We rent service robots to restaurants by the month, and our customers are short of staff to carry food.
We need a delivery robot in the form of a waiter, which takes dishes from kitchen to table and comes back alone.

1. Quantity: 150 a year.
2. A standing figure 1,500 mm tall, with a head, a face that shows eyes and text, a voice, and arms that appear to hold the trays. A guest sends it home with a touch.
3. Two trays for 5 kg each. Each takes two 220 mm plates side by side, with 150 mm of headroom over the lower tray. Both lie between 550 and 1,050 mm above the floor.
4. A ten-hour shift, a third of it moving, then a full charge within ten hours.
5. At least 0.6 m/s on tile. Fully loaded, it climbs a 1 in 12 ramp, wet or dry, and crosses 5 mm joint strips on dry floors.
6. It passes 700 mm gaps and turns round within a 1.25 m circle.
7. It finds its tables on fixed routes that our fitter sets out. Changing light and moved chairs must not confuse it.
8. It stops for people, feet and bags ahead. An emergency stop to IEC 60947-5-5 halts it within 0.3 m on level wet tile. Without power it stays put on the ramp.
9. A push of 80 N at 1.1 m height, from any side, must not tip it over.
10. Drinks get spilled on it and it is wiped daily. Nothing may reach the electrics.
11. No more than 70 kg, and staff can roll it away when it is switched off.
12. Units come back scuffed and knocked. Our depot changes battery, wheels, arms and outer panels with hand tools.
13. The maker is a robot builder with machining, sheet metal, welding, plastics and electronics assembly, and outside suppliers for moulding, casting, printing and finishing.

---

**What the restaurant asks of the base**

I allow 57 kg for the robot, so it weighs 67 kg or 657 N with full trays. On a 1 in 12 ramp the slope takes 55 N, and rolling at 2 percent takes 13 N. The drives must give 68 N all day, and more for a moment at a joint strip.

The trays hang well ahead of the body, so two needs pull against each other: a small turning circle, and standing firm when somebody leans on it.

**Turning with a tray in front**

Two driven wheels on one axle turn the robot on the spot. The axle's place decides the circle. The front corners of the lower tray's carrier lie 486 mm ahead of the axle and 252 mm to the side, a radius of 547 mm and a circle of 1.1 m. An axle back at the rear casters would make that 1.5 m, which fails. So the wheels stand near the middle, with two casters ahead and two behind. The 6 kg battery sits at the rear, against the trays.

Four casters and two rigid wheels would rock. At the foot of the ramp the floor dips 160 × 261 / 421 / 12 = 8.3 mm below the line between front and rear casters, and rigid wheels would hang in the air. Each wheel therefore sits on a swing arm with 10 mm of travel each way. A spring of about 1.45 N/mm, compressed 35 mm, acts at 2.14 times the wheel's lever. That gives 109 N, and the drive unit's own weight brings it to about 160 N per wheel.

**Drive, ramp and joint strips**

Each 60 W motor gives 0.38 N m. Through a 15:1 worm gearbox at about 70 percent that is 4 N m at a 160 mm wheel. Two wheels push 100 N continuously and 200 N at peak, against the 68 N needed. At 84 rpm the robot runs at 0.70 m/s.

Wheel load passes through two 6002 bearings, not the gearbox. The wheel overhangs them, so even all 657 N on one wheel puts 657 × 58.7 / 26.2 = 1.5 kN on the outer bearing, about half its static rating.

The front casters carry about 240 N under full trays. With 75 mm wheels a 5 mm strip asks 0.58 × 240 = 140 N. With 50 mm wheels it would ask 180 N, too near the peak. The larger casters are too tall for the plate, so they stand under bridges above it.

**Stopping, and not falling over**

The arms trail from low pivots, so braking takes only 0.4 of its own force off the wheels. On wet tile at a friction of 0.3 that leaves 85 N of grip, and 0.7² / 2 / (85 / 67) = 0.19 m if the brakes use all of it. Brakes of 0.15 N m would give 56 N without the worm's friction and take 0.29 m, and their delay would carry the robot past 0.3 m. So each motor's brake has 0.3 N m: together 112 N, more than the grip. Spring-applied brakes fall when power goes. Either contact of the stop button alone cuts the drives and sets the brakes.

Eight acetal feet hang 7 mm above the floor, six of them just inside the hem. Upright on them, the empty robot would resist 559 × 0.236 / 1.1 = 120 N from the side. The lean it takes to reach them brings that down to an estimated 96 N. The other two stand between the rear casters, for a push backwards. When these casters are swung forward, the soles reach 74 mm behind their contact with the floor. A ramp rises 74 / 12 = 6.2 mm over that length, which leaves 0.8 mm. The other feet have about as little at a ramp's ends. Squeezed treads and caster tolerance can use that up, so the feet's length, and the push sums with it, must be reworked from casters measured under load.

Pushed forwards, it can put all 657 N on the two front feet, 178 mm ahead of the front pillars. The 6 mm steel bottom plate then carries 117 N m on 106 mm of net width: 184 MPa, against a yield of 235. That settles its thickness.

**Finding the table**

A scanner and a map would free the route, but they need a clear view round the skirt, and moved chairs change what they see. Routes here are fixed, so the robot follows magnetic floor tape and reads tags at the stops. Neither depends on light.

Four ultrasonic sensors look ahead and one looks back. A time-of-flight sensor under the lower tray watches the floor up to 1 m ahead of the skirt. Normal braking at 0.5 m/s² needs 0.49 m.

**Arms that hold the trays**

Moving arms would add joints and pinch points and carry nothing better. I fix them and let them work as structure. A welded spine of four 20 mm square tubes stands on the chassis. Two stubs from it support the lower tray's carrier, but the food lies ahead of their tips and would lever on the studs. So two 12 mm stainless bars tie the tray unit to both arms.

Each arm has a 6 mm steel core inside its plastic shells. With the whole tray unit and food on the arms, 68 N each, the core is weakest just ahead of the elbow. It is 24 mm deep there and sees about 18 N m, or 31 MPa. The tray unit floats 2.5 mm each way on its studs until the arms are bolted up, so no piece is forced.

**Skins for 150 a year**

Moulds for 1.26 m injected halves are out of proportion at this number, and hand lamination is slow. Vacuum-formed ABS needs only one plug per shape. It asks for draft and no undercuts, so the body parts at its centre plane with 2 degrees of draft at the seam. Strips inside line up the edges. Walls are 3 mm on the body, 2.5 mm on front panel and hatch, and 1.5 mm on small covers.

Brackets and decks are laser-cut sheet, bent where needed. Axles, pins and bosses are turned. Motors, gearboxes, wheels, casters, sensors, computer and battery are bought.

**Ten hours, and wet cloths**

At 106 W moving, 12 W of it to hold the brakes open, and 30 W waiting with the brakes set, the average is 55 W, so ten hours take 553 Wh of the 600 Wh pack. At 3 A an empty pack charges in 8.3 hours.

The upper tray's hopper has two drains. A silicone flap laps over the front panel's top edge, and a rimmed cover roofs computer and controller. Battery and motor cables stay in the base. Each motor's leads are tied to the motor and to a post, and hang in a loop between, so the suspension bends a length of cable and not its ends. Signal and low-current supply cables climb the spine.

**Assembly and the depot**

The chassis is built upwards from the plate to the spine, and tested bare. Then come shells, collar, screen, tray unit, arms, front panel, wedge, head, battery and hatch. Six screws open the hatch to the battery. The front panel sits on magnets, locked by the wedge under the tray. An arm comes off by six screws, the shoulder cap's among them, and two plugs.

**Check against the brief**

- Height: met, 1,500 mm. Figure, voice and touch: met, with two loudspeakers and a touch pad on each forearm. Face: a board sits behind the visor, but its lights aren't in the model yet. They must show eyes and text through dark acrylic.
- Trays: met. Their floors lie at 652 and 934 mm, with 184 mm of headroom. The narrower tray is 485 mm wide inside.
- Load: met by calculation, 5 kg each, with 31 MPa in the arm cores against a yield of 235.
- Shift: not shown. A new pack lasts 11 hours on estimated draw, but one that has lost 8 percent of its capacity falls short of ten. The pack's size and when to change it must be worked out from measured draw. Charge: met by calculation, 8.3 hours.
- Speed: met, 0.70 m/s.
- Ramp: drive and grip met by calculation, the feet's clearance still open. On the slope it needs 68 N, against 100 N from the drives and at least 0.3 × 320 = 96 N of grip on wet tile. At the foot the wheels droop and grip with only about 70 N, but less is needed there. Strips: 140 N against a peak of 200 N on dry floors, to be tested. On wet tile the wheels would slip at a strip.
- Gaps and turning: met, 628 mm and 1.1 m.
- Routes: met with tape and tags.
- Obstacles ahead: to be tested. To the sides: missed. The trays can strike a child as it turns, and there is no bumper. So side sensors must stop the turn; their places and reach have to be worked out.
- Emergency stop: 0.19 m plus the brakes' delay, to be tested. The button must be ordered with a certificate to IEC 60947-5-5. The 0.11 m that are left allow a delay of 0.15 s at full speed. On dry tile, dishes may slide, so the trays need non-slip mats, which the model lacks. Down a wet ramp at full speed it would slide half a metre, so tags halve the speed there.
- Holding on the ramp: the brakes give 112 N, before the worm's friction helps, and the tyres grip with 85 N on a wet ramp, against 55 N. To be tested.
- Push: estimated 96 N sideways and 101 N forwards. Backwards, with the rear casters swung forward and the body leaning until the sprung wheels hang free, it is about 559 × 0.166 / 1.1 = 84 N on the casters alone, with little to spare. Past that the two rear feet catch it. They add 74 mm to the lever, and the further lean takes off 28 mm even if the centre of mass lies 0.6 m up: 559 × 0.212 / 1.1 = 108 N. To be tested. Casters lift well before that, so it will rock.
- Spills: to be tested.
- Mass: 57 kg estimated, to be weighed.
- Rolling by hand: missed over strips. On a smooth floor it is possible while the release button is held, the stop button is out and the battery has charge. The force it takes is to be tested. Over strips it must be pushed low down, far below the button on the shoulder. So the release button must move into a low handle, whose height and fixing to the frame have to be worked out. A flat battery must first go on the charger.
- Depot work: battery, arms, front panel and hatch are quick. A wheel or body shell is slow, because that side's arm, the front panel, hatch, screen, head, collar and silicone flap come off first. The closed skirt causes that. Whether a wheel may take so long is still to be asked of the buyer; if not, the skirt needs a hatch at each wheel.
- Quantity: the processes suit 150 a year.

The model that follows still lacks the side sensors, low handle, tray mats and face lights. No robot goes to a restaurant without them.

design.py (build123d, millimetres) builds the pieces and their assembly, and ends with product, the parts list, where each made piece names the folder of its shop programs. Its other words: bodies: what moves as one, the first standing still; joins: how the copies of a body hold; joints: a tree, each at 0 in the pose drawn; stops: copies that meet at the end of a range; couples: gears, screws, belts and cables; rolls: how it runs on the floor; springs: their two ends; order: each copy with the way it comes from, and how far; show: about six seconds of the product at work; along: threaded on before the wire is fixed; carries: the load of its use; yearly: how many are made in a year; spec: the ratings, loads, sizes and flows of such a product; drives: what moves each axis; tools: tool points with their payload; harnesses: wires and cables with their ends, holds and runs, cut to length. Part 1 of 4:

FILE: design.py
import math
from functools import cache

from build123d import *

# The robot faces -X, and its left side is -Y.

HEIGHT, HEM_Z, PANEL_TOP, NECK_TOP = 1500, 30, 660, 1292
BODY_WALL, PANEL_WALL, COVER_WALL, LIMB_WALL, BOND, SEAM_BOND = 3, 2.5, 1.5, 2, 0.1, 0.15

# Body: control rows of height, front, back, half width, widest line, fullness in front and behind, slope.
BODY_ROWS = (
    (0, -282, 326, 295, -28, 2.6, 2.3, 0),
    (85, -328, 346, 291, -48, 2.6, 2.4, 0),
    (170, -360, 324, 279, -75, 2.6, 2.5, 0),
    (250, -372, 274, 266, -106, 2.7, 2.6, 0),
    (320, -348, 208, 251, -123, 2.8, 2.7, 0),
    (380, -312, 148, 234, -127, 2.9, 2.8, 0),
    (430, -283, 106, 223, -120, 2.9, 2.9, 0),
    (490, -245, 144, 214, -100, 3.0, 2.9, 0),
    (570, -190, 186, 205, -60, 3.0, 2.9, 0),
    (660, -130, 220, 195, -10, 3.1, 2.9, 0),
    (740, -82, 232, 186, 28, 3.1, 2.8, 0),
    (810, -52, 204, 172, 44, 3.1, 2.8, 0),
    (870, -62, 144, 161, 40, 3.1, 2.9, 0),
    (930, -112, 136, 172, 33, 3.1, 3.1, 0),
    (1000, -158, 156, 203, 30, 3.1, 3.5, 0),
    (1070, -158, 174, 226, 38, 3.1, 3.8, 0),
    (1130, -114, 178, 233, 55, 2.8, 3.8, 0),
    (1184, -48, 176, 232, 66, 2.6, 3.6, 0.02),
    (1215, -30, 170, 204, 70, 2.3, 3.2, 0.13),
    (1225, -24, 146, 124, 58, 2.1, 2.5, 0.20),
    (1228, -19, 84, 54, 32, 2, 2, 0.27),
    (1239, -17, 73, 45, 28, 2, 2, 0.24),
    (1264, -17, 73, 45, 28, 2, 2, 0.10),
    (1304, -17, 73, 45, 28, 2, 2, 0),
)
YOKE_ROWS = BODY_ROWS[:21] + ((1229, 18, 22, 2, 20, 2, 2, 0.27),)  # the shoulders without the neck
SEAM_DRAFT, SEAM_RUN = 2, 65
CREASE_FROM, CREASE_TO, CREASE_DEPTH, CREASE_WIDTH = (110, 432), (-190, 325), 13, 34

# Trim lines: corners (u, v, radius). Side view is (X, Z), end view is (Y, Z).
FRONT_OPENING, QUARTER_TURN = [(-77, 15, 0), (-134, 112, 300), (-212, 252, 190), (-107, 520, 500), (-76, 650, 12), (-450, 650, 0), (-450, 15, 0)], 20
SCREEN_OPENING, REAR_TURN = [(24, 999, 7), (38, 1068, 300), (42, 1130, 7), (220, 1130, 0), (220, 999, 0)], -45
REAR_OPENING = [(400, 96, 0), (272, 96, 15), (232, 220, 300), (88, 398, 40), (104, 446, 12), (400, 446, 0)]
SHOULDER_OPENING = [(92, 1130, 20), (92, 1050, 60), (50, 975, 25), (-20, 985, 25), (-20, 1076, 30), (48, 1130, 30)]
FRONT_PANEL_EDGE = [(277, HEM_Z, 0), (249, 182, 2000), (199, 535, 700), (176, 624, 60), (144, PANEL_TOP, 0)]
DRIP_LIP, LIP_T = (-160, 650.5, 160, 680, 4), 1  # it sticks to the belly and laps over the front panel's top edge like a shingle
HATCH_EDGE = [(212, 74, 12), (218, 190, 600), (196, 350, 500), (172, 462, 90), (106, 512, 10), (50, 468, 90)]
SIDE_COVER_EDGE = [(104, 1191, 24), (108, 1060, 200), (22, 886, 40), (-48, 920, 40), (-56, 1063, 80)]
BAFFLE_EDGE = [(-152, 66, 10), (-152, 112, 20), (60, 250, 25), (222, 112, 25), (222, 46, 15), (40, 40, 100)]
VENTS = [((-130, 90), (-22, 153), (56, 220), 10, 6), ((-24, 81), (58, 121), (133, 160), 8.5, 5.5), ((78, 63), (136, 81), (194, 101), 6.5, 4.5)]
COLLAR_TILT, COLLAR_CENTRE, COLLAR_HOLE = 20, (27, 0, 1224), 59
COLLAR_EDGE = [(-191, 58, 72), (-70, 126, 300), (50, 164, 62), (116, 58, 90)]
COLLAR_RIDGES = ((72, 10, 4, -20), (100, 10, 3.5, -90))  # half width of the ridge's oval, its breadth, its rise, and where it fades

# Head: an egg on an upright axis; middle, half length and half width from chin to crown.
CHIN_Z, HEAD_DRAFT, EAR_Y = 1231, 4, 108
HEAD_MIDDLE, HEAD_LENGTH, HEAD_WIDTH = (-54, 8, 31, 18), (108, 142, 148, 126), (84, 118, 130, 119)
EAR_X, EAR_Z, EAR_D, EAR_RISE, EAR_RIM_D = 14, 1378, 104, 18, 120
# Each ear's rim is its speaker's baffle. The cap stands off it on four pads, and the sound leaves by the 9 cm2 slot between them.
EAR_PAD, EAR_PAD_R = (5, 16, 4), 49
EAR_OPENING = (12.5, 1380), (114, 90), 24
VISOR_EDGE = [(22, 1243, 30), (86, 1290, 70), (99, 1360, 200), (102, 1432, 14), (30, 1392, 80)]
VISOR_BACK, VISOR_FOOT, VISOR_TOP = -40, 1240, 1436
NECK_X, NECK_R = 28, 45

# Arms: teardrops about the plane of the steel core; half widths from tip to root, and outer and inner half thicknesses as fractions of them.
ARM_Y, ARM_LEAN, UPPER_ARM = 270, 29, 240
SHOULDER_X, SHOULDER_Z = 50, 1082
ELBOW_X, ELBOW_Z = SHOULDER_X - UPPER_ARM * math.sin(math.radians(ARM_LEAN)), SHOULDER_Z - UPPER_ARM * math.cos(math.radians(ARM_LEAN))
LIMBS = {
    "upper arm": dict(at=(ELBOW_X, ELBOW_Z), angle=90 - ARM_LEAN, span=(-26, 336), width=(62, 20, 42, 62, 92), outer=0.718, inner=0.42),
    "forearm": dict(at=(ELBOW_X, 864), angle=5, span=(-320, 30), width=(34, 34, 42, 48, 62), outer=0.64, inner=0.37),
}
CAP_SIZE, PAD_SIZE, PAD_AT = (116, 82), (94, 58), (-198, 852.5)
PAD_WINDOW, ARM_PAD, ARM_PADS = (82, 46), (20, 14, 11), {"upper arm": (-23, 951), "forearm": (-215, 854)}
ELBOW_CUFF = [(-84, 925, 0), (-92, 897, 20), (-83, 864, 25), (-66, 847, 15), (-20, 847, 0), (-20, 925, 0)]
ELBOW_NOTCH = [(-110, 885, 0), (-79, 885, 4), (-76, 854, 4), (-110, 854, 0)]

SIDE = Plane.XZ  # sketches in (X, Z)
QUARTER, REAR_QUARTER = (Plane(Rot(0, 0, turn) * SIDE.location) for turn in (QUARTER_TURN, REAR_TURN))  # the side view, turned toward the front and the back
END = Plane.YZ  # sketches in (Y, Z)
COLLAR_PLANE = Plane(Location(COLLAR_CENTRE, (0, -COLLAR_TILT, 0)))
UP = (Align.CENTER, Align.CENTER, Align.MIN)
DOWN = (Align.CENTER, Align.CENTER, Align.MAX)
SIDES = (-1, 1)

# Seam strips: each is bonded inside one shell, and the other shell slides over it. Plane and corners of their outlines
SEAM_STRIPS = {"belly": (END, (-20, 660, 20, 900)), "chest": (END, (-20, 906, 20, 1130)), "hip": (END, (-20, 480, 20, 735)), "waist": (END, (-20, 741, 20, 990)),
               "crown": (Plane.XY.offset(HEIGHT), (6, -85, 34, 85)), "jaw": (SIDE, (-32, 1288, 8, 1322))}

# Trays
HOPPER_Z, LEDGE_Z, HOPPER_TOP, HOPPER_WALL = 836, 926, 950, 2.5
HOPPER_FLOOR, HOPPER_MOUTH, HOPPER_BAND = (-372, -156, 228), (-470, -150, 246), (-481, -146, 264)  # front, back, half width
HOPPER_BEVELS = [((-468, HOPPER_TOP), (-481, 932)), ((-147, 918), (-178, HOPPER_TOP))]
TRAY_WALL, TRAY_DEPTH, UPPER_TRAY, LOWER_TRAY = 2.6, 21, (-468, -180, 254), (-520, -194, 245)
COAT = 0.1  # room under the lower tray for its own scatter and the carrier's coat
TRAY_FEET, FOOT_D = [(-300, s * 100) for s in SIDES], 12  # they drop into holes and keep the trays from sliding
SNOUT_X, SNOUT_Y, SNOUT_Z, SNOUT_D, SONAR_D, SONAR_L = -457, 135, 894, 28, 14, 12
CARRIER_Z, CARRIER_T, CARRIER_Y, CARRIER_FRONT, CARRIER_BACK, GUARD_Z = 647, 2.5, 252, -526, -196, 668
STRUT = [(-295, GUARD_Z, 12), (-236, 803, 12), (-187, 803, 3), (-187, 876, 12), (-149, 876, 12), (-149, 803, 3), (-130, 803, 8)]
TRAY_BARS, TRAY_BAR_D = [(-168, 858), (-300, 849)], 12
POD_Z, POD_PLAN, POD_SONAR_Y, POD_SONAR_Z = 620, (-514, -390, 130), 42, 634
POD_STUDS, DRAINS = [(-450, s * 90) for s in SIDES], [(-174, s * 190) for s in SIDES]
# The sensor under the pod sees the floor from 60 to 1,000 mm ahead of the skirt: feet
FLOOR_X, FLOOR_TILT, FLOOR_SNOUT_D, FLOOR_SNOUT_L, FLOOR_SENSOR_D, FLOOR_SENSOR_L = -476, 25, 32, 10, 18, 14
FLOOR_PLACE = Location((FLOOR_X, 0, POD_Z), (0, FLOOR_TILT - 90, 0)) * Pos(-FLOOR_SNOUT_L, 0, 0)
WEDGE_TOP, WEDGE_FOOT, WEDGE_Y, WEDGE_T, WEDGE_BACK = (-345, CARRIER_Z), (-194, 565), 129, 1.5, -138
WEDGE_STUDS = [(-360, s * 100) for s in SIDES]
ARM_WIRE_HOLE, CORE_HOLE = (-250, 854), 10

# Back screen and hatch
SCREEN_TILT = 5
SCREEN_PLANE = Plane((199, 0, 1068), x_dir=(0, 1, 0), z_dir=Vector(1, 0, 0).rotate(Axis.Y, -SCREEN_TILT))
SCREEN_PLACE = SCREEN_PLANE.location * Rot(180, 0, 0)
SCREEN_HOUSING, SCREEN_WINDOW, SCREEN_WALL = (236, 144), (180, 100), 2.5
DISPLAY, DISPLAY_HOLES = (220, 128, 12), [(a * 103, b * 57) for a in SIDES for b in SIDES]
SCREEN_POST, DISPLAY_SOCKET, SCREEN_GROMMET = 80, (90, -20), (0, 50)
SCREEN_BASE = SCREEN_PLANE.offset(-SCREEN_WALL - DISPLAY[2] - SCREEN_POST)
HATCH_SCREWS = [(s * y, z) for y, z in ((84, 463), (192, 282), (196, 88)) for s in SIDES]
PORT_Y, PORT_Z, PORT_HALF, PORT_DEPTH = 74, 145, (108, 33), 11
PORT_HOLES = {"power": (-PORT_Y, 20.25), "charge": (0, 16.25), "sonar": (PORT_Y, 22.25)}
FITTING_DEPTHS = {"power": 16, "charge": 14, "sonar": 20, "stop": 30, "release": 22}
# The stop button and the brake release stand at hand height on the left shoulder blade: Y, Z and hole
BUTTONS, STOP_HEAD = {"stop": (162, 1035, 22.25), "release": (162, 1100, 16.25)}, 40
TIE_MOUNT, TIE_MOUNT_AT = (20, 20, 5), (0, 212)  # inside the hatch
HELMET_SCREW_Z, HATCH_GAP = 1452, 0.25

# Chassis
PLATE_Z, PLATE_T, DECK_Z, DECK_T, TOP_DECK_Z = 69, 6, 270, 3, 353
PLATE_TOP, DECK_TOP, TOP_DECK_TOP = PLATE_Z + PLATE_T, DECK_Z + DECK_T, TOP_DECK_Z + DECK_T
PILLAR_AF, PILLARS = 14, [(x, s * y) for x, y in ((-90, 40), (130, 112)) for s in SIDES]
WEB_Y, WEB_R = 54, 40  # half width of the plate between the drives, and the radius that blends it into the nose
# The front castors have a short trail, and swivel 12 mm inside the hem, on bridges over the plate. The drives take them over a 5 mm strip.
FRONT_CASTERS, REAR_CASTERS = [(-216, s * 130) for s in SIDES], [(196, s * 168) for s in SIDES]
FRONT_CASTER, REAR_CASTER = (75, 25, 100, 48, 16), (50, 20, PLATE_Z, 40, 25)  # wheel's diameter and width, height, pitch of the holes, trail
BRIDGE_T, BRIDGE_W, BRIDGE_SPAN, BRIDGE_FOOT, BRIDGE_HOLE = 4, 66, 96, 30, (21, 69)
# Six feet just inside the hem, and two between the rear castors, catch the robot when it is pushed or leant on. They clear a 5 mm strip and both ends of a 1 in 12 ramp
TIP_FEET, TIP_FOOT_D, TIP_SOLE_D, TIP_CLEAR = [(x, s * y) for x, y in ((-268, 60), (-134, 240), (130, 232), (240, 110)) for s in SIDES], 28, 10, 7
TRACK_SENSOR_X, TAG_READER_X, SENSOR_SPACER, SENSOR_H = -145, -228, 25, 20
SENSOR_HOLES = [(x, s * y) for x, y in ((TRACK_SENSOR_X, 70), (TAG_READER_X, 32)) for s in SIDES]
BATTERY, BATTERY_X, BOX_T, BOX_RIM, BOX_LOCK = (170, 190, 150), 167, 1.5, 38, 28
BOX_STUDS, BATTERY_SOCKET = [(BATTERY_X + a * 60, b * 70) for a in SIDES for b in SIDES], (222, -72)
CONTROLLER_X, CONTROLLER, CONTROLLER_HOLES = -212, (140, 170), [(a * 64, b * 79) for a in SIDES for b in SIDES] + [(0, 0)]
BOARD_T, BOARD_SPACER, BOARD_CORNER, SPACER_STUD = 1.6, 10, 3, 6
DRIVER, DRIVER_X, DRIVER_Y, DRIVER_HOLES = (100, 64, 34), 30, 118, [(-56, 22), (56, -22)]
RAIL_X, RAIL_Y, RAIL_HOLES, BREAKER_Y = 70, -20, [(0, -38), (0, 38)], -20
COMPUTER, COMPUTER_X, COMPUTER_HOLES = (100, 130, 36), -184, [(a * 38, b * 72) for a in SIDES for b in SIDES]
# The drip cover roofs computer and controller, and sheds what reaches it ahead of them
DRIP_COVER, DRIP_T, DRIP_RIM, DRIP_APRON, DRIP_SLOPE, COVER_POST = (-250, -108, 108), 1.5, 12, 64, 40, 50  # front, back and half width of its level part
DRIP_Z = TOP_DECK_TOP + 2 + COVER_POST
COVER_STUD = 8  # the posts' studs pass the computer's flange and the deck, and fill the nuts under it

# Drive
TRACK, WHEEL_D, WHEEL_W = 380, 160, 40
# The swing arms trail from pivots under the plate: a wheel gains 0.4 of its driving force as load, and loses only 0.4 of its braking force.
AXLE_X, AXLE_Z, PIVOT_X, PIVOT_Z, SWING = -40, WHEEL_D / 2, -140, 40, 5.7
GEARBOX_Y, GEARBOX_W, WORM_CENTRES, RATIO, GEARBOX_PCD, SPIGOT_D, SPIGOT_L = 95, 58, 30, 15, 65, 55, 2.5  # side face of an NMRV 030
MOTOR_Z, MOTOR_SQUARE, MOTOR_PCD, MOTOR_SPIGOT, MOTOR_L, BRAKE_D, BRAKE_L = 135, 60, 70, 50, 70, 56, 22  # 60 mm servo flange
SWING_Y, SWING_T, MOTOR_X, ENCODER_Z, ENCODER_OUTLET = GEARBOX_Y + GEARBOX_W / 2, 5, AXLE_X + WORM_CENTRES, MOTOR_Z + MOTOR_L + BRAKE_L, 32.5
BEARING_BORE, BEARING_D, BEARING_W = 15, 32, 9  # 6002
BEARINGS_Y = (SWING_Y + SPIGOT_L + 0.3, 153)
AXLE_Y, KEYS_Y, KEY = (64, 204), (GEARBOX_Y, 186), (25, 5)  # DIN 6885 A 5 x 5 x 25
BLOCK, BLOCK_Y, BUSH_D, PIVOT_D, PIVOT_L, PIVOT_AF, PIVOT_COLLAR = (48, 30.6, 44), 150, 16, 12, 35, 22, 3.5
PIVOT_NOSE = 15
BLOCK_X = PIVOT_X - PIVOT_NOSE + BLOCK[0] / 2
PIN_D, PIN_L, PIN_IN = 5, 16, 10  # ISO 8752 spring pin, and how far it is driven in
# Beside each spring a rod ties the deck to the plate. It passes a slot in the arm's tab, and carries the buffers that end the travel.
ROD_X, ROD_Y, ROD_D, ROD_SLOT, SPRING_Y, TAB_Z, TAB_W, SEAT_T, SEAT_HOLE = 74, 198, 10, (31, 13), 160, 130, 44, 3, 12
BUFFER_D, BUFFER_BORE, BUFFER_L, STOP_TUBE = 24, 9.5, 28, (16, 11, 89.2)
# The nuts on the preload screw are set until each wheel bears with 160 N at rest; a turn gives 4 N.
SPRING_D, SPRING_WIRE, SPRING_COILS, SPRING_FREE, SPRING_L, GUIDE_L, M8_NUT = 40, 3, 11, 140, 105, 18, (8, 13, 6.8)
GUIDE_Z = TAB_Z + 2 * SEAT_T + SPRING_L
# Each motor's cables are tied to mounts on its body and twice to a post under the deck, and hang in a loop between the two.
MOTOR_MOUNT, MOTOR_TIES, POST_TIE_PITCH = (12, 12, 4), {"motor": (13, 156), "encoder": (0, 182), "brake": (-13, 169)}, 30  # how far outboard of the motor's axis, and how high
CABLE_POST_X, CABLE_POST_Y, CABLE_POST_L, GROMMET_OFFSET = -135, 131, 60, 19

# Spine
TUBE, TUBE_WALL, SPINE_X, SPINE_Y, SPINE_T, SPINE_TOP = 20, 1.5, (-5, 75), 60, 5, 1130
SPINE_Z, STAY_Z, STAY_L, STAY_STUD_X = TOP_DECK_TOP + SPINE_T, CARRIER_Z - TUBE / 2, 235, -228
STAY_HOLE, STAY_WASHER = 9, (15, 4.3, 1.2)  # the tray unit floats 2.5 each way until the arms hold its bars
STAY_NOTCH, STAY_SEAL, STAY_SEAL_X, SEAL_WAY = (146, 26), (148, 28, 25), -157.5, 10
UPRIGHTS = [(x, s * SPINE_Y) for x in SPINE_X for s in SIDES]
BAR, BAR_WALL, BAR_Y, BAR_HOLE_Y, FLANGE_T, BOSS_D, BOSS_PCD, CORE_T = 30, 2, 205, 110, 6, 72, 60, 6
BOSS_L, CAP_POST, BOSS_PILOT, BOSS_PINS = ARM_Y - CORE_T / 2 - BAR_Y - FLANGE_T, 35, 25, [(a * 28, 0) for a in SIDES]
NECK_D, HEAD_Z, HEAD_HOLES, BRACKET_T = 30, 1305, [(a * 17, b * 17) for a in SIDES for b in SIDES], 2
TORSO_BOARD, SCREEN_BRACKET_HOLES, TORSO_HOLES = (110, 70), [(76, s * 36) for s in SIDES], [(a * 40, b * 29) for a in SIDES for b in SIDES]
FACE_X, FACE_Z, FACE_BOARD, FACE_HOLES = -55, 1362, (132, 84), [(a * 32, b * 36) for a in SIDES for b in SIDES]
SPEAKER_HOLES = [(a * 22, b * 22) for a in SIDES for b in SIDES]
# Shell brackets: place of the bonded tab (X, Z; at the hem Y, Z), height of the face that carries the foot, length of the foot.
BRACKETS = {"Toe bracket": (-180, 112, PLATE_TOP, 70), "Knee bracket": (-190, 305, DECK_TOP, 100),
            "Train bracket": (130, 305, DECK_TOP, 70), "Yoke bracket": (50, 1160, SPINE_TOP + SPINE_T, 145),
            "Panel bracket": (-330, 302, DECK_TOP, 100), "Hem bracket": (28, 98, PLATE_TOP, 62)}
SHELL_BRACKETS, PANEL_BRACKETS = list(BRACKETS)[:4], list(BRACKETS)[4:]
# The front panel lies on the shells. Four magnets on its back hold it to its brackets, of which the lower pair keeps the hem off the castors.
MAGNET = (20, 20, 5)
BRACKET_W, BRACKET_HOLES, BOND_PAD, BOND_GAP = 22, (9, 27), (20, 20, 3), 2.5
# The shells' own brackets bear the robot when it is lifted by its waist. Those that are screwed from below are tapped.
SHELL_BRACKET, SHELL_PAD, SHELL_GAP, FROM_BELOW = (36, 4), (24, 36, 5), 4.7, ("Toe bracket", "Train bracket")


# ---------------------------------------------------------------- outlines and surfaces

def steps(a, b, count):
    return [a + (b - a) * k / count for k in range(count + 1)]


def outline(corners):
    """A face bounded by straights and tangent arcs, from corners (u, v, radius)."""
    points, turns = [Vector(*c[:2]) for c in corners], []
    for k, p in enumerate(points):
        a, b = (points[k - 1] - p).normalized(), (points[(k + 1) % len(points)] - p).normalized()
        r, half = (*corners[k], 0)[2], math.radians(a.get_angle(b)) / 2
        turns.append((p + a * r / math.tan(half), p + (a + b).normalized() * (r / math.sin(half) - r), p + b * r / math.tan(half)) if r else (p, p, p))
    edges = []
    for k, turn in enumerate(turns):
        assert (turn[0] - turns[k - 1][2]).dot(points[k] - points[k - 1]) > 0, f"no room for the radius at {corners[k]}"
        edges.append(Edge.make_line(turns[k - 1][2], turn[0]))
        if turn[0] != turn[2]:
            edges.append(Edge.make_three_point_arc(*turn))
    return upward(edges)


def upward(edges):
    face = Face(Wire(edges))
    return face if face.normal_at().Z > 0 else -face


def both(half, axis=0):
    """The corners of a symmetric outline from one half."""
    return half + [((-c[0], *c[1:]) if axis == 0 else (c[0], -c[1], *c[2:])) for c in reversed(half)]


def oval(at, size, angle):
    """A four-arc oval."""
    a, b = size[0] / 2, size[1] / 2
    r = 0.8 * b
    big = ((a - r) ** 2 + b * b - r * r) / (2 * (b - r))
    p = Vector(a - r, 0) + Vector(a - r, big - b).normalized() * r
    ring = [(p.X, -p.Y), (a, 0), (p.X, p.Y), (0, b), (-p.X, p.Y), (-a, 0), (-p.X, -p.Y), (0, -b), (p.X, -p.Y)]
    return Location(at, angle) * upward([Edge.make_three_point_arc(*ring[k:k + 3]) for k in (0, 2, 4, 6)])


def disc(at, d):
    return Pos(*at) * Face(Wire.make_circle(d / 2))


def gill(a, m, b, ra, rb):
    """A curved slot from a through m to b that tapers from radius ra to rb."""
    spine = Edge.make_three_point_arc(a, m, b)
    side = lambda t, r: spine @ t + (spine % t).rotate(Axis.Z, 90) * r
    rm = (ra + rb) / 2
    ring = [side(0, ra), side(0.5, rm), side(1, rb), spine @ 1 + (spine % 1) * rb, side(1, -rb), side(0.5, -rm), side(0, -ra), spine @ 0 - (spine % 0) * ra, side(0, ra)]
    return upward([Edge.make_three_point_arc(*ring[k:k + 3]) for k in (0, 2, 4, 6)])


def blend(rows, u):
    """The smooth row at u between the control rows (a cubic B-spline)."""
    rows = [[2 * a - b for a, b in zip(*rows[:2])], *rows, [2 * b - a for a, b in zip(*rows[-2:])]]
    k = max(min(int(u), len(rows) - 4), 0)
    t = u - k
    weights = ((1 - t) ** 3, 3 * t ** 3 - 6 * t * t + 4, -3 * t ** 3 + 3 * t * t + 3 * t + 1, t ** 3)
    return [sum(w * v for w, v in zip(weights, column)) / 6 for column in zip(*rows[k:k + 4])]


def bezier(values, a):
    n, t = len(values) - 1, (a + 1) / 2
    return sum(math.comb(n, k) * t ** k * (1 - t) ** (n - k) * v for k, v in enumerate(values))


def body(u, turn, rows=BODY_ROWS):
    """The body's skin at row u, turn degrees from the front by the right side."""
    z, front, back, half, widest, full_front, full_back, slope = blend(rows, u)
    c, s = -math.cos(math.radians(turn)), math.sin(math.radians(turn))
    n, depth = (full_front, widest - front) if c < 0 else (full_back, back - widest)
    c *= (back - front) / 2
    reach = (abs(c / depth) ** n + abs(s) ** n) ** (-1 / n)
    x, z = widest + c * reach, z + slope * c * reach
    (x0, z0), (x1, z1) = CREASE_FROM, CREASE_TO
    along = (x - x0) / (x1 - x0)
    dent = CREASE_DEPTH * math.exp(-((z - z0 - (z1 - z0) * along) / CREASE_WIDTH) ** 2 - ((along - 0.45) / 0.42) ** 2)
    return Vector(x, (half - dent) * s * reach, z)


@cache
def yoke_samples():
    return [(u, t, COLLAR_PLANE.to_local_coords(body(u, t, YOKE_ROWS))) for u in steps(14, 20.8, 17) for t in range(5, 360, 10)]


@cache
def yoke(a, b):
    """The shoulders' skin under the collar: a along the collar, b from -1 to 1 across."""
    a, b = a - 40 * b * b * ((a + 208) / 332) ** 4, b * bezier((52, 190, 190, 160), (a + 42) / 166)
    u, t, _ = min(yoke_samples(), key=lambda s: math.hypot(s[2].X - a, s[2].Y - b) - 0.2 * s[2].Z)
    for _ in range(12):
        p = body(u, t, YOKE_ROWS)
        du, dt = (body(u + 1e-4, t, YOKE_ROWS) - p) * 1e4, (body(u, t + 1e-3, YOKE_ROWS) - p) * 1e3
        miss, n = COLLAR_PLANE.origin + COLLAR_PLANE.x_dir * a + COLLAR_PLANE.y_dir * b - p, COLLAR_PLANE.z_dir
        area = du.cross(dt).dot(n)
        u, t = u + max(-0.4, min(0.4, miss.cross(dt).dot(n) / area)), t + max(-20, min(20, du.cross(miss).dot(n) / area))
    return body(u, t, YOKE_ROWS)


def globe(a, b, until=180):
    """The unit sphere about +Z: the angle from the pole is 90 degrees times the length of (a, b). Past an angle it goes on as a cone, for draft."""
    far = math.hypot(a, b) or 1e-12
    angle = math.radians(min(90 * far, until))
    on = far * math.pi / 2 - angle
    s = (math.sin(angle) + on * math.cos(angle)) / far
    return a * s, b * s, math.cos(angle) - on * math.sin(angle)


def egg(x, y, z):
    """The head's skin over a point of the unit sphere."""
    return Vector(bezier(HEAD_MIDDLE, z) + bezier(HEAD_LENGTH, z) * x, bezier(HEAD_WIDTH, z) * y, (HEIGHT + CHIN_Z + (HEIGHT - CHIN_Z) * z) / 2)


def head(way):
    """The head's skin about its front (-1) or back (1)."""
    def point(a, b):
        y, z, x = globe(a, b, 90 - HEAD_DRAFT)
        return egg(x * way, y * way, z)
    return point


def head_seam(a, b):
    """The head's skin a degrees behind its seam, and b degrees from the crown to the right."""
    return egg(*Vector(0, 0, 1).rotate(Axis.Y, a).rotate(Axis.X, -b))


def limb(name, half):
    """The skin of the outer or inner half of a right limb."""
    size, way = LIMBS[name], 1 if half == "outer" else -1
    def point(a, b):
        along, across, out = globe(a, b)
        width = bezier(size["width"], along)
        p = Vector(bezier(size["span"], along), -way * width * across).rotate(Axis.Z, size["angle"]) + Vector(size["at"])
        return Vector(p.X, ARM_Y + way * size[half] * width * (out - 0.08) / 0.92, p.Y)
    return point


SURFACES = {
    "body": (body, steps(0, 4, 8)[:-1] + steps(4, 7, 12)[:-1] + steps(7, 17, 20)[:-1] + steps(17, 23, 24), steps(-9, 189, 30)),
    "front panel": (body, steps(0, 9.4, 22), steps(-76, 76, 30)),
    "drip lip": (body, steps(8.8, 9.32, 26), steps(-64, 64, 24)),
    "rear hatch": (body, steps(0.6, 2.6, 28)[:-1] + steps(2.6, 7.75, 30), steps(110, 250, 70)),
    "side cover": (body, steps(11.8, 17.4, 14), steps(28, 126, 16)),
    "back": (body, steps(13.2, 17.3, 12), steps(112, 248, 22)),
    "baffle": (body, steps(0.1, 3.4, 20), steps(50, 150, 30)),
    "collar": (yoke, steps(-198, 124, 46), steps(-1, 1, 26)),
    "face": (head(-1), steps(-1.3, 1.3, 18), steps(-1.56, 1.2, 19)),
    "skull": (head(1), steps(-1.36, 1.36, 19), steps(-1.2, 1.42, 18)),
    "belly": (body, steps(8.85, 12.7, 16), steps(-13, 13, 10)),
    "chest": (body, steps(12.4, 16.2, 16), steps(-13, 13, 10)),
    "hip": (body, steps(6.6, 10.15, 16), steps(171, 189, 10)),
    "waist": (body, steps(9.85, 14.05, 16), steps(171, 189, 10)),
    "crown": (head_seam, steps(-11, 11, 4), steps(-52, 52, 14)),
    "jaw": (head_seam, steps(-18, 18, 6), steps(104, 131, 6)),
    **{f"{name} {half}": (limb(name, half), steps(-1.04, 1.04, 24), steps(-1.04, 1.04, 16)) for name in LIMBS for half in ("outer", "inner")},
}


def seam_draft(y):
    """The body's halves meet with a little draft"""
    return SEAM_RUN * math.radians(SEAM_DRAFT) * (math.exp(-y / SEAM_RUN) - 0.6)


def normal(point, a, b):
    return (point(a + 1e-3, b) - point(a - 1e-3, b)).cross(point(a, b + 1e-3) - point(a, b - 1e-3)).normalized()


@cache
def surface(name, lift):
    """A styled surface, lifted along its normal."""
    point, along, across = SURFACES[name]
    rise = lambda p: (lift(p) if callable(lift) else lift) + (seam_draft(p.Y if name == "body" else math.hypot(p.Y, 2) - 2) if point in (body, yoke) else 0)
    sections = [Edge.make_spline([point(a, b) + normal(point, a, b) * rise(point(a, b)) for b in across], parameters=list(range(len(across)))) for a in along]
    return Shell.make_loft([Wire([s]) for s in sections]).face()


@cache
def skin(name, inner, outer):
    """The wall between two lifts of a styled surface."""
    a, b = surface(name, inner), surface(name, outer)
    return Solid(Shell([a, b, *(Face.make_surface_from_curves(e, f) for e, f in zip(a.edges(), b.edges()))])).fix()


def mirrored(piece):
    with BuildPart() as part:
        mirror(piece, about=Plane.XZ)
    return part.part


def trimmed(wall, plane, keep, *cuts):
    """A formed wall, routed square to a plane: inside one outline, less the others."""
    with BuildPart() as part:
        add(wall)
        with BuildSketch(plane) as trim:
            add(keep)
            for cut in cuts:
                add(cut, mode=Mode.SUBTRACT)
        extrude(trim.sketch, amount=600, both=True, mode=Mode.INTERSECT)
    return part.part


def window(u0, v0, u1, v1, r=0):
    return outline([(u0, v0, r), (u1, v0, r), (u1, v1, r), (u0, v1, r)])


def meet(name, lift, start, way):
    """Where a line meets a styled surface, and the outward normal there."""
    face = surface(name, lift)
    spot = min((p for p, _ in face.find_intersection_points(Axis(start, way))), key=lambda p: (p - Vector(start)).length)
    out = face.normal_at(spot)
    return spot, out if out.dot(Vector(way)) < 0 else -out


def facing(at, way, across=None):
    return Location(Plane(origin=at, x_dir=across, z_dir=way))


def seated(name, lift, spot, out, radii, way=1):
    """The place of a flat ring that bears on a styled surface, from outside (1) or inside (-1)."""
    plane = Plane(spot, z_dir=out)
    rim = [plane.from_local_coords(Vector(r, 0, 0).rotate(Axis.Z, a)) for r in radii for a in range(0, 360, 45)]
    return spot + out * way * max(way * (meet(name, lift, p + out, -out)[0] - spot).dot(out) for p in rim)


def drilled(piece, holes):
    """A wall with jig-drilled holes (place, outward direction, diameter)."""
    with BuildPart() as part:
        add(piece)
        for spot, out, d in holes:
            with Locations(facing(spot, out)):
                Cylinder(d / 2, 16, mode=Mode.SUBTRACT)
    return part.part


def tub(z0, floor, z1, mouth, corner, edge, inset=0, over=0):
    """A tapered block from floor to mouth (front, back, half width), with round corners and a round lower edge."""
    slopes = [(b - a) / (z1 - z0) for a, b in zip(floor, mouth)]
    with BuildPart() as part:
        for z in (z0 + inset, z1 + over):
            front, back, half = (a + k * (z - z0) + way * inset * math.hypot(1, k) for a, k, way in zip(floor, slopes, (1, -1, -1)))
            with BuildSketch(Plane.XY.offset(z)):
                add(window(front, -half, back, half))
        loft(ruled=True)
        fillet([e for e in part.edges() if e.bounding_box().size.Z > 1], corner - inset)
        fillet(part.faces().sort_by(Axis.Z)[0].edges(), edge - inset)
    return part.part


# ---------------------------------------------------------------- body shells

def ease(t):
    return (1 + math.tanh(t)) / 2


def port_recess(p):
    return PORT_DEPTH * ease((PORT_HALF[0] - abs(p.Y)) / 9) * ease((PORT_HALF[1] - abs(p.Z - PORT_Z)) / 7)


def hatch_wall(p):
    """The hatch keeps its thickness down the flanks of the recess."""
    return PANEL_WALL * math.hypot(1, *(port_recess(p + d) - port_recess(p - d) for d in (Vector(0, 0.5, 0), Vector(0, 0, 0.5))))


def lip_step(p):
    return (PANEL_WALL + BOND) * ease((PANEL_TOP + 4 - p.Z) / 2.5)


def collar_roll(p):
    q = COLLAR_PLANE.to_local_coords(p)
    flare = 12 * ease((COLLAR_HOLE - 1 - math.hypot(q.X, q.Y)) / 16) + 0.8 * ease((q.X - 100) / 20)
    return flare + sum(rise * math.exp(-((math.hypot(q.X / 1.45, q.Y) - r) / width) ** 2) * ease((fade - q.X) / 30) for r, width, rise, fade in COLLAR_RIDGES)


def baffle_gap(p):
    """The baffle is bonded along its top, and stands off below to let air through the vents."""
    under = min(250 - 0.65 * (60 - p.X), 250 - 0.85 * (p.X - 60)) - p.Z
    return 4 * ease((under - 55) / 16)


HATCH_LIFTS = [lambda p: HATCH_GAP - port_recess(p), lambda p: HATCH_GAP - port_recess(p) + hatch_wall(p)]
LIP_LIFTS = [lambda p, d=d: d + lip_step(p) for d in (0, LIP_T)]
COLLAR_LIFTS = [lambda p, d=d: d + collar_roll(p) for d in (3 * BOND, 3 * BOND + COVER_WALL)]
BAFFLE_LIFTS = [lambda p, d=d: -BODY_WALL - d - baffle_gap(p) for d in (2 * BOND + COVER_WALL, 2 * BOND)]


def hatch_screws(lift):
    return [meet("rear hatch", lift, (600, y, z), (-1, 0, 0)) for y, z in HATCH_SCREWS]


def ports():
    return {name: (*meet("rear hatch", HATCH_LIFTS[1], (600, y, PORT_Z), (-1, 0, 0)), d) for name, (y, d) in PORT_HOLES.items()}


def hatch_holes():
    return [(p + n * (HATCH_GAP + PANEL_WALL), n, 5) for p, n in hatch_screws(0)] + list(ports().values())


def body_openings():
    return [outline(REAR_OPENING), outline(SHOULDER_OPENING), *(gill(*v) for v in VENTS)]


def to_left(v):
    return Vector(v.X, -v.Y, v.Z)


def button_hole(name):
    """The mirror image of a button's hole, on the right shell."""
    y, z, d = BUTTONS[name]
    return *meet("body", 0, (600, y, z), (-1, 0, 0)), d


def body_holes(side):
    """For the hatch's rivet nuts, the driver's way to the yoke bracket under the collar, and the two buttons."""
    nuts = [(p, n, 6) for p, n in hatch_screws(0) if p.Y * side > 0]
    ways = [(meet("body", 0, (x, y, HEIGHT), (0, 0, -1))[0], Vector(0, 0, 1), 10) for x, y in bracket_holes("Yoke bracket") if y > 0]
    return nuts + (ways if side > 0 else [(to_left(p), to_left(n), d) for p, n, d in [*ways, *map(button_hole, BUTTONS)]])


@cache
def body_half():
    half = trimmed(skin("body", -BODY_WALL, 0).split(SIDE.offset(-SEAM_BOND / 2), Keep.BOTTOM), SIDE, window(-400, HEM_Z, 390, NECK_TOP), *body_openings())
    for plane, opening in ((QUARTER, FRONT_OPENING), (REAR_QUARTER, SCREEN_OPENING)):
        half = trimmed(half, plane, window(-500, 0, 500, HEIGHT), outline(opening))
    return half


def make_right_body_shell():
    return drilled(body_half(), body_holes(1))


def make_left_body_shell():
    return drilled(mirrored(body_half()), body_holes(-1))


def strip_lifts(name):
    wall = (BODY_WALL if SURFACES[name][0] is body else LIMB_WALL) + SEAM_BOND
    return -wall - LIMB_WALL, -wall


def seam_strip(name):
    plane, corners = SEAM_STRIPS[name]
    return trimmed(skin(name, *strip_lifts(name)), plane, window(*corners))


def make_belly_strip():
    return seam_strip("belly")


def make_chest_strip():
    return seam_strip("chest")


def make_hip_strip():
    return seam_strip("hip")


def make_waist_strip():
    return seam_strip("waist")


def front_panel_openings():
    """The notch for the seal round the tray stays"""
    w, h = (v / 2 for v in STAY_NOTCH)
    return [window(-w, STAY_Z - h, w, STAY_Z + 40, 5)]


def make_front_panel():
    return trimmed(skin("front panel", BOND, BOND + PANEL_WALL), END, outline(both(FRONT_PANEL_EDGE)), *front_panel_openings())


def make_drip_lip():
    return trimmed(skin("drip lip", *LIP_LIFTS), END, window(*DRIP_LIP))


def make_rear_hatch():
    return drilled(trimmed(skin("rear hatch", *HATCH_LIFTS), END, outline(both(HATCH_EDGE))), hatch_holes())


def boss_hole():
    return disc((SHOULDER_X, SHOULDER_Z), BOSS_D + 2)


@cache
def make_right_side_cover():
    return trimmed(skin("side cover", BOND, BOND + COVER_WALL), SIDE, outline(SIDE_COVER_EDGE), boss_hole())


def make_left_side_cover():
    return mirrored(make_right_side_cover())


@cache
def make_right_vent_baffle():
    return trimmed(skin("baffle", *BAFFLE_LIFTS), SIDE, outline(BAFFLE_EDGE))


def make_left_vent_baffle():
    return mirrored(make_right_vent_baffle())


def make_collar():
    return trimmed(skin("collar", *COLLAR_LIFTS), COLLAR_PLANE, outline(both(COLLAR_EDGE, 1)), disc((0, 0), 2 * COLLAR_HOLE))


def screen_block(inset, depth=75):
    w, h = (v / 2 for v in SCREEN_HOUSING)
    spread = depth * math.tan(math.radians(4))
    return tub(0, (-w, w, h), depth, (-w - spread, w + spread, h + spread), 12, 6, inset, inset)


def screen_window():
    w, h = (v / 2 for v in SCREEN_WINDOW)
    return window(-w, -h, w, h, 3.5)


def screen_holes():
    return [(Vector(p), Vector(0, 0, -1), 4.5) for p in DISPLAY_HOLES]


def make_screen_housing():
    outside, room = screen_block(0), screen_block(SCREEN_WALL)
    back = SCREEN_PLACE.inverse() * Solid.extrude(surface("back", BOND), (-120, 0, 0))
    with BuildPart() as part:
        add(outside)
        add(room, mode=Mode.SUBTRACT)
        add(back, mode=Mode.SUBTRACT)
        with BuildSketch():
            add(screen_window())
        extrude(amount=5, both=True, mode=Mode.SUBTRACT)
    return drilled(part.part, screen_holes())


# ---------------------------------------------------------------- head

def helmet_screw():
    return meet("skull", 0, (300, 0, HELMET_SCREW_Z), (-1, 0, 0))


def helmet_side(way):
    """The front (-1) or rear (1) side of the helmet's seam, an arc along its widest line."""
    chin, middle, crown = ((bezier(HEAD_MIDDLE, a) + way * BOND / 2, bezier((CHIN_Z, HEIGHT), a)) for a in (-1.1, 0, 1.1))
    return upward([Edge.make_three_point_arc(chin, middle, crown), *Wire.make_polygon([crown, (250 * way, crown[1]), (250 * way, chin[1]), chin], close=False).edges()])


def helmet_half(name, way, *openings):
    return trimmed(trimmed(skin(name, -LIMB_WALL, 0), SIDE, helmet_side(way), oval(*EAR_OPENING)), END, window(-EAR_Y, 1200, EAR_Y, 1600), *openings)


def make_helmet_front():
    return helmet_half("face", -1, outline(both(VISOR_EDGE)))


def neck_slot():
    r = NECK_R + 3
    return outline(both([(-80, r, 0), (NECK_X + r, r, r - 1)], 1))


def make_helmet_rear():
    half = helmet_half("skull", 1)
    with BuildPart() as part:
        add(half)
        with BuildSketch(Plane.XY.offset(CHIN_Z - 5)):
            add(neck_slot())
        extrude(amount=80, mode=Mode.SUBTRACT)
    return drilled(part.part, [(*helmet_screw(), 4.5)])


def make_crown_strip():
    return seam_strip("crown")


def make_right_jaw_strip():
    return seam_strip("jaw")


def make_left_jaw_strip():
    return mirrored(seam_strip("jaw"))


def make_visor():
    return trimmed(skin("face", -2 * LIMB_WALL - BOND, -LIMB_WALL - BOND).split(END.offset(VISOR_BACK), Keep.BOTTOM), END, window(1 - EAR_Y, VISOR_FOOT, EAR_Y - 1, VISOR_TOP))


EAR_FOOT = EAR_D / 2 - 4
EAR_R = (EAR_FOOT ** 2 + EAR_RISE ** 2) / (2 * EAR_RISE)


def make_ear_cap():
    with BuildPart() as part:
        with BuildSketch(Plane.XZ):
            with Locations((0, EAR_RISE - EAR_R)):
                Circle(EAR_R)
            Rectangle(EAR_D / 2, COVER_WALL, align=Align.MIN)
            with Locations((0, EAR_RISE - EAR_R)):
                Circle(EAR_R - COVER_WALL, mode=Mode.SUBTRACT)
            Rectangle(EAR_D, EAR_D, align=Align.MIN, mode=Mode.INTERSECT)
        revolve(axis=Axis.Z)
    return part.part


# ---------------------------------------------------------------- arms

def limb_cuts(name, half):
    """Routed outlines and drilled holes (X, Z, diameter) of a limb's half. The shoulder cap and the touch pad hide the ways to the arm's screws."""
    if name == "upper arm":
        return ([outline(ELBOW_NOTCH)], [(SHOULDER_X, SHOULDER_Z, 4.5), *((*p, 12) for p in ring(BOSS_PCD, 4, (SHOULDER_X, SHOULDER_Z)))]) if half == "outer" else ([outline(ELBOW_NOTCH), boss_hole()], [])
    if half == "outer":
        return [outline(ELBOW_CUFF), oval(PAD_AT, PAD_WINDOW, LIMBS[name]["angle"])], []
    return [outline(ELBOW_CUFF)], [(*p, TRAY_BAR_D + 0.3) for p in TRAY_BARS] + [(*ARM_WIRE_HOLE, CORE_HOLE)]


@cache
def limb_shell(name, half):
    routed, holes = limb_cuts(name, half)
    gap, keep = (SEAM_BOND / 2, Keep.BOTTOM) if half == "outer" else (-SEAM_BOND / 2, Keep.TOP)
    wall = skin(f"{name} {half}", -LIMB_WALL, 0).split(SIDE.offset(-ARM_Y - gap), keep)
    return trimmed(wall, SIDE, window(-500, 700, 300, 1300), *routed, *(disc(h[:2], h[2]) for h in holes))


def make_right_upper_arm_outer():
    return limb_shell("upper arm", "outer")


def make_right_upper_arm_inner():
    return limb_shell("upper arm", "inner")


def make_right_forearm_outer():
    return limb_shell("forearm", "outer")


def make_right_forearm_inner():
    return limb_shell("forearm", "inner")


def make_left_upper_arm_outer():
    return mirrored(make_right_upper_arm_outer())


def make_left_upper_arm_inner():
    return mirrored(make_right_upper_arm_inner())


def make_left_forearm_outer():
    return mirrored(make_right_forearm_outer())


def make_left_forearm_inner():
    return mirrored(make_right_forearm_inner())


def limb_place(name, side):
    """A limb is symmetric about its own axis: half a turn about that axis' image in Y = 0 takes a cap to the left."""
    size = LIMBS[name]
    axis = facing((size["at"][0], 0, size["at"][1]), Vector(1, 0, 0).rotate(Axis.Y, -size["angle"]))
    return axis * Rot(0, 0, 0 if side > 0 else 180) * axis.inverse()


def cap_outline():
    return oval((SHOULDER_X, SHOULDER_Z), CAP_SIZE, LIMBS["upper arm"]["angle"])


def pad_outline():
    return oval(PAD_AT, PAD_SIZE, LIMBS["forearm"]["angle"])


def make_shoulder_cap():
    wall = skin("upper arm outer", BOND / 2, BOND / 2 + COVER_WALL).split(SIDE.offset(-ARM_Y), Keep.BOTTOM)
    return trimmed(wall, SIDE, cap_outline(), disc((SHOULDER_X, SHOULDER_Z), 4.5))


def make_touch_pad():
    return trimmed(skin("forearm outer", BOND, BOND + COVER_WALL).split(SIDE.offset(-ARM_Y), Keep.BOTTOM), SIDE, pad_outline())


# ---------------------------------------------------------------- trays

def spread(plan, by):
    return plan[0] - by, plan[1] + by, plan[2] + by


def hopper_block(inset, over=0):
    lower = tub(HOPPER_Z, HOPPER_FLOOR, LEDGE_Z, HOPPER_MOUTH, 14, 8, inset, 0.5 + inset)
    band = tub(LEDGE_Z, HOPPER_BAND, HOPPER_TOP, spread(HOPPER_BAND, 1.5), 14, 5.5, inset, over)
    with BuildPart() as part:
        add(lower)
        add(band)
    return part.part


def hopper_bevels():
    return [Plane((a[0], 0, a[1]), x_dir=(0, 1, 0), z_dir=(a[1] - b[1], 0, b[0] - a[0])) for a, b in HOPPER_BEVELS]


def hopper_wall(index, z):
    return HOPPER_FLOOR[index] + (HOPPER_MOUTH[index] - HOPPER_FLOOR[index]) * (z - HOPPER_Z) / (LEDGE_Z - HOPPER_Z)


HOPPER_FRONT = Vector(HOPPER_Z - LEDGE_Z, 0, HOPPER_MOUTH[0] - HOPPER_FLOOR[0]).normalized()


def hopper_holes():
    side = [(*p, TRAY_BAR_D + 0.3) for p in TRAY_BARS] + [(*ARM_WIRE_HOLE, CORE_HOLE)]
    drains = [(Vector(x, y, HOPPER_Z), Vector(0, 0, -1), 8) for x, y in DRAINS]
    return drains + [(Vector(x, s * hopper_wall(2, z), z), Vector(0, s, 0), d) for x, z, d in side for s in SIDES] + [(Vector(hopper_wall(0, SNOUT_Z), s * SNOUT_Y, SNOUT_Z), HOPPER_FRONT, 18) for s in SIDES]


def make_tray_hopper():
    outside, room = hopper_block(0), hopper_block(HOPPER_WALL, 1)
    with BuildPart() as part:
        add(outside)
        add(room, mode=Mode.SUBTRACT)
        for bevel in hopper_bevels():
            split(bisect_by=bevel)
    return drilled(part.part, hopper_holes())


def snout(d, bore, reach, wall):
    """A tube along X, mitred to the wall that it stands on."""
    with BuildPart() as part:
        with BuildSketch(END):
            Circle(d / 2)
            Circle(bore / 2, mode=Mode.SUBTRACT)
        extrude(amount=2 * reach)
        split(bisect_by=Plane((reach, 0, 0), z_dir=wall))
    return part.part


def make_sensor_snout():
    return snout(SNOUT_D, SONAR_D, hopper_wall(0, SNOUT_Z) - SNOUT_X, HOPPER_FRONT)


def make_floor_snout():
    return snout(FLOOR_SNOUT_D, FLOOR_SENSOR_D, FLOOR_SNOUT_L, Vector(-1, 0, 0).rotate(Axis.Y, -FLOOR_TILT))


def tray_block(plan, inset, over=0):
    return tub(0, plan, TRAY_DEPTH, spread(plan, 3), 16, 6, inset, over)


def tray(plan):
    outside, room = tray_block(plan, 0), tray_block(plan, TRAY_WALL, 1)
    with BuildPart() as part:
        add(outside)
        add(room, mode=Mode.SUBTRACT)
    return part.part


def make_upper_tray():
    return tray(UPPER_TRAY)


def make_lower_tray():
    return tray(LOWER_TRAY)


POD_SPREAD, POD_RIM, POD_POST = 4, 11, CARRIER_Z - POD_Z - LIMB_WALL


def pod_block(inset, over=0):
    return tub(POD_Z, POD_PLAN, CARRIER_Z, spread(POD_PLAN, POD_SPREAD), 58, 6, inset, over)


def pod_outline():
    front, back, half = spread(POD_PLAN, POD_RIM)
    return window(front, -half, back, half, 65)


def pod_holes():
    lean = POD_SPREAD / (CARRIER_Z - POD_Z)
    front, back, _ = spread(POD_PLAN, lean * (POD_SONAR_Z - POD_Z))
    sonars = [(Vector(front, s * POD_SONAR_Y, POD_SONAR_Z), Vector(-1, 0, -lean).normalized(), SONAR_D) for s in SIDES]
    floor = [(Vector(x, y, POD_Z), Vector(0, 0, -1), d) for x, y, d in [(FLOOR_X, 0, FLOOR_SENSOR_D + 6), *((*p, 4.5) for p in POD_STUDS)]]
    return sonars + [(Vector(back, 0, POD_SONAR_Z), Vector(1, 0, -lean).normalized(), 14)] + floor


def make_sensor_pod():
    outside, room = pod_block(0), pod_block(LIMB_WALL, 5)
    with BuildPart() as part:
        add(outside)
        with BuildSketch(Plane.XY.offset(CARRIER_Z)):
            add(pod_outline())
        extrude(amount=-LIMB_WALL)
        add(room, mode=Mode.SUBTRACT)
    return drilled(part.part, pod_holes())


# ---------------------------------------------------------------- sheet metal
# A blank is (sketch, thickness, bends, holes). Its underside is Z = 0. A bend is (heading from the base, distance of its middle, angle),
# with an inner radius of one thickness. Holes (x, y, diameter, whether tapped) are drilled in a jig.

K_FACTOR = 0.38


def allowance(t, angle=90):
    return math.radians(abs(angle)) * (1 + K_FACTOR) * t


def setback(t, angle=90):
    """From the corner of the underside's two planes back to the start of the radius."""
    return (2 if angle > 0 else 1) * t * math.tan(math.radians(abs(angle)) / 2)


def bend_at(corner, t, angle=90):
    return corner - setback(t, angle) + allowance(t, angle) / 2


def unrolled(corner, leg, t, angle=90):
    """Where a point of a flange, leg from the corner, lies in the blank."""
    return corner + leg - 2 * setback(t, angle) + allowance(t, angle)


def ring(d, count=4, centre=(0, 0)):
    return [(centre[0] + d / 2 * math.cos(a), centre[1] + d / 2 * math.sin(a)) for a in (2 * math.pi * (k + 0.5) / count for k in range(count))]


def corners_of(x, y=None):
    return [(a * x, b * (y or x)) for a in SIDES for b in SIDES]


def shifted(points, x, y):
    return [(x + a, y + b) for a, b in points]


def pierced(face, holes=(), windows=()):
    """A flat sketch with round holes, as (diameter, places), and windows."""
    with BuildSketch() as flat:
        add(face)
        for d, places in holes:
            with Locations(*places):
                Circle(d / 2, mode=Mode.SUBTRACT)
        for opening in windows:
            add(opening, mode=Mode.SUBTRACT)
    return flat.sketch

def bent(plate, t, heading, middle, angle):
    way = Vector(1, 0, 0).rotate(Axis.Z, heading)
    start, length = middle - allowance(t, angle) / 2, allowance(t, angle)
    stays, flange = plate.split(Plane(way * start, z_dir=-way)), plate.split(Plane(way * (start + length), z_dir=way))
    stays, flange = (Compound(list(s)) if isinstance(s, list) else s for s in (stays, flange))
    axis = Axis(way * start + Vector(0, 0, 2 * t if angle > 0 else -t), way.cross(Vector(0, 0, angle)))
    cuts = [f for f in stays.faces() if f.geom_type == GeomType.PLANE and f.normal_at().dot(way) > 0.9999 and abs(f.center().dot(way) - start) < 1e-4]
    return [*stays.solids(), *(Solid.revolve(f, abs(angle), axis) for f in cuts), *flange.translate(-way * length).rotate(axis, abs(angle)).solids()]


def sheet(flat, t, bends=(), holes=()):
    with BuildPart() as part:
        extrude(flat, amount=t, dir=(0, 0, 1))
        for x, y, d, _ in holes:
            with Locations((x, y, t)):
                Hole(d / 2)
        for bend in bends:
            base, *rest = bent(part.part, t, *bend)
            add(base.fuse(*rest), mode=Mode.REPLACE)
    return part.part


def tapped(d, places):
    return [(*p, d, True) for p in places]


def jigged(d, places):
    return [(*p, d, False) for p in places]


def bracket_sizes(name):
    """Width, thickness and length of the bonded tab."""
    return (BRACKET_W, BRACKET_T, BOND_PAD[0]) if name in PANEL_BRACKETS else (*SHELL_BRACKET, SHELL_PAD[0])


@cache
def bracket_fit(name):
    """A shell bracket's corner on the right side, its heading, the angle of its tab and the distance to the tab's middle."""
    u, z, base, _ = BRACKETS[name]
    wall, lift, gap = ("front panel", BOND, BOND_GAP + MAGNET[2]) if name in PANEL_BRACKETS else ("body", -BODY_WALL, SHELL_GAP)
    spot, out = meet(wall, lift, (-600, u, z), (1, 0, 0)) if name == "Hem bracket" else meet(wall, lift, (u, 600, z), (0, -1, 0))
    level = Vector(out.X, out.Y, 0).normalized()
    across = level.cross(Vector(0, 0, 1))
    up = across.cross(out)
    spot -= out * gap
    leg = (spot.Z - base) / up.Z
    return spot - up * leg, math.degrees(math.atan2(level.Y, level.X)), level.get_angle(up), leg


def bracket_place(name, side):
    corner, heading, _, _ = bracket_fit(name)
    return Location((corner.X, side * corner.Y, corner.Z), (0, 0, side * heading)) * Pos(-BRACKETS[name][3], 0, 0)


def bond_place(name, side):
    _, _, angle, leg = bracket_fit(name)
    return bracket_place(name, side) * Location((BRACKETS[name][3], 0, 0), (0, -angle, 0)) * Location((leg - 3, 0, 0), (180, 0, 0))


def bracket_holes(*names):
    return [tuple((bracket_place(name, s) * Pos(x, 0, 0)).position)[:2] for name in names for s in SIDES for x in BRACKET_HOLES]


def bracket_blank(name):
    (_, _, angle, leg), foot, (w, t, tab) = bracket_fit(name), BRACKETS[name][3], bracket_sizes(name)
    strip, holes = window(0, -w / 2, unrolled(foot, leg - 3 + tab / 2, t, angle), w / 2, 3), [(x, 0) for x in BRACKET_HOLES]
    bends = [(0, bend_at(foot, t, angle), angle)]
    return (pierced(strip), t, bends, tapped(4, holes)) if name in FROM_BELOW else (pierced(strip, [(5, holes)]), t, bends)


def make_toe_bracket():
    return sheet(*bracket_blank("Toe bracket"))


def make_knee_bracket():
    return sheet(*bracket_blank("Knee bracket"))


def make_train_bracket():
    return sheet(*bracket_blank("Train bracket"))


def make_panel_bracket():
    return sheet(*bracket_blank("Panel bracket"))


def make_hem_bracket():
    return sheet(*bracket_blank("Hem bracket"))


def make_yoke_bracket():
    return sheet(*bracket_blank("Yoke bracket"))


RODS, SPRINGS, CABLE_POSTS = ([(x, s * y) for s in SIDES] for x, y in ((ROD_X, ROD_Y), (ROD_X, SPRING_Y), (CABLE_POST_X, CABLE_POST_Y)))
BLOCK_HOLES, BLOCK_PINS = ([(a * 15, a * y) for a in SIDES] for y in (-6, 6))
BLOCK_SCREWS, PLATE_PINS = ([p for s in SIDES for p in shifted(holes, BLOCK_X, s * BLOCK_Y)] for holes in (BLOCK_HOLES, BLOCK_PINS))
FRONT_CASTER_SCREWS = [p for c in FRONT_CASTERS for p in shifted(corners_of(FRONT_CASTER[3] / 2), *c)]
CASTER_SCREWS = [p for c in REAR_CASTERS for p in shifted(corners_of(REAR_CASTER[3] / 2), *c)]
BRIDGE_SCREWS = [p for c in FRONT_CASTERS for p in shifted(corners_of(*BRIDGE_HOLE), *c)]
DRIVER_SCREWS = [(DRIVER_X + a, s * DRIVER_Y + b) for s in SIDES for a, b in DRIVER_HOLES]
RAIL_SCREWS, COMPUTER_SCREWS = shifted(RAIL_HOLES, RAIL_X, RAIL_Y), shifted(COMPUTER_HOLES, COMPUTER_X, 0)
GROMMETS = [(TAG_READER_X, 0), (TRACK_SENSOR_X, 0)]


def bottom_plate_blank():
    """Open bays for the front castors and the wheels. Four holes let a driver through to the train brackets."""
    (x, y), r, tyre, tongue = FRONT_CASTERS[1], BRIDGE_SPAN / 2 - 4, WHEEL_D / 2 + 10, BLOCK_X + BLOCK[0] / 2 + 1
    nose = [(-296, y - r, 15), (x + r, y - r, r - 2), (x + r, y + r, r - 2), (x - 35, y + r, 6), (x - 35, 212, 10), (-180, 256, 40)]
    lobe = TIP_FEET[2][0] + 11
    bay = [(lobe, 256, 10), (lobe, 226, 6), (AXLE_X - tyre, 218, 6), (AXLE_X - tyre, 166, 4), (tongue, 166, 4), (tongue, WEB_Y, WEB_R), (66, WEB_Y, 8), (88, 112, 20), (88, 138, 6), (AXLE_X + tyre, 150, 8), (AXLE_X + tyre, 262, 10)]
    edge = outline(both([*nose, *bay, (158, 246, 80), (276, 162, 120), (320, 56, 100)], 1))
    holes = [(9, PILLARS + TIP_FEET), (6.6, RODS + BLOCK_SCREWS), (5, BOX_STUDS + bracket_holes("Toe bracket")), (20, GROMMETS), (11, bracket_holes("Train bracket"))]
    return pierced(edge, holes), PLATE_T, [], tapped(6, CASTER_SCREWS + BRIDGE_SCREWS) + tapped(4, SENSOR_HOLES + bracket_holes("Hem bracket")) + jigged(PIN_D + 0.1, PLATE_PINS)


def make_bottom_plate():
    return sheet(*bottom_plate_blank())


def caster_bridge_blank():
    """A top hat about the castor's swivel."""
    t, half = BRIDGE_T, BRIDGE_SPAN / 2
    heel = unrolled(half, FRONT_CASTER[2] - PLATE_TOP, t, -90)
    tip, feet = unrolled(heel, BRIDGE_FOOT, t), corners_of(BRIDGE_HOLE[0], unrolled(heel, BRIDGE_HOLE[1] - half, t))
    flat = pierced(window(-BRIDGE_W / 2, -tip, BRIDGE_W / 2, tip, 6), [(CLINCH_HOLE[6], corners_of(FRONT_CASTER[3] / 2)), (6.6, feet)])
    return flat, t, [(heading, bend_at(corner, t, angle), angle) for corner, angle in ((heel, 90), (half, -90)) for heading in (90, 270)]


def make_caster_bridge():
    return sheet(*caster_bridge_blank())


def deck_nuts():
    return DRIVER_SCREWS + RAIL_SCREWS + bracket_holes("Knee bracket", "Panel bracket")


CLINCH_HOLE = {3: 4.2, 4: 5.4, 6: 8.7}
DECK_GROMMETS = [(-304, 0)] + [(x, y + s * GROMMET_OFFSET) for x, y in CABLE_POSTS for s in SIDES]
DECK_TIES = [(-50, -22), (-50, 10), (160, -22), (118, 14), (14, 10)]
TOP_TIES, CABLE_WAY = [(-119, 24), (-119, -72)], (15, -42, 112, 35, 10)  # it also uncovers the breaker's lever and terminal screws


def tie_slots(*places):
    return [window(x - 4, y + s * 5 - 1.5, x + 4, y + s * 5 + 1.5, 1) for x, y in places for s in SIDES]
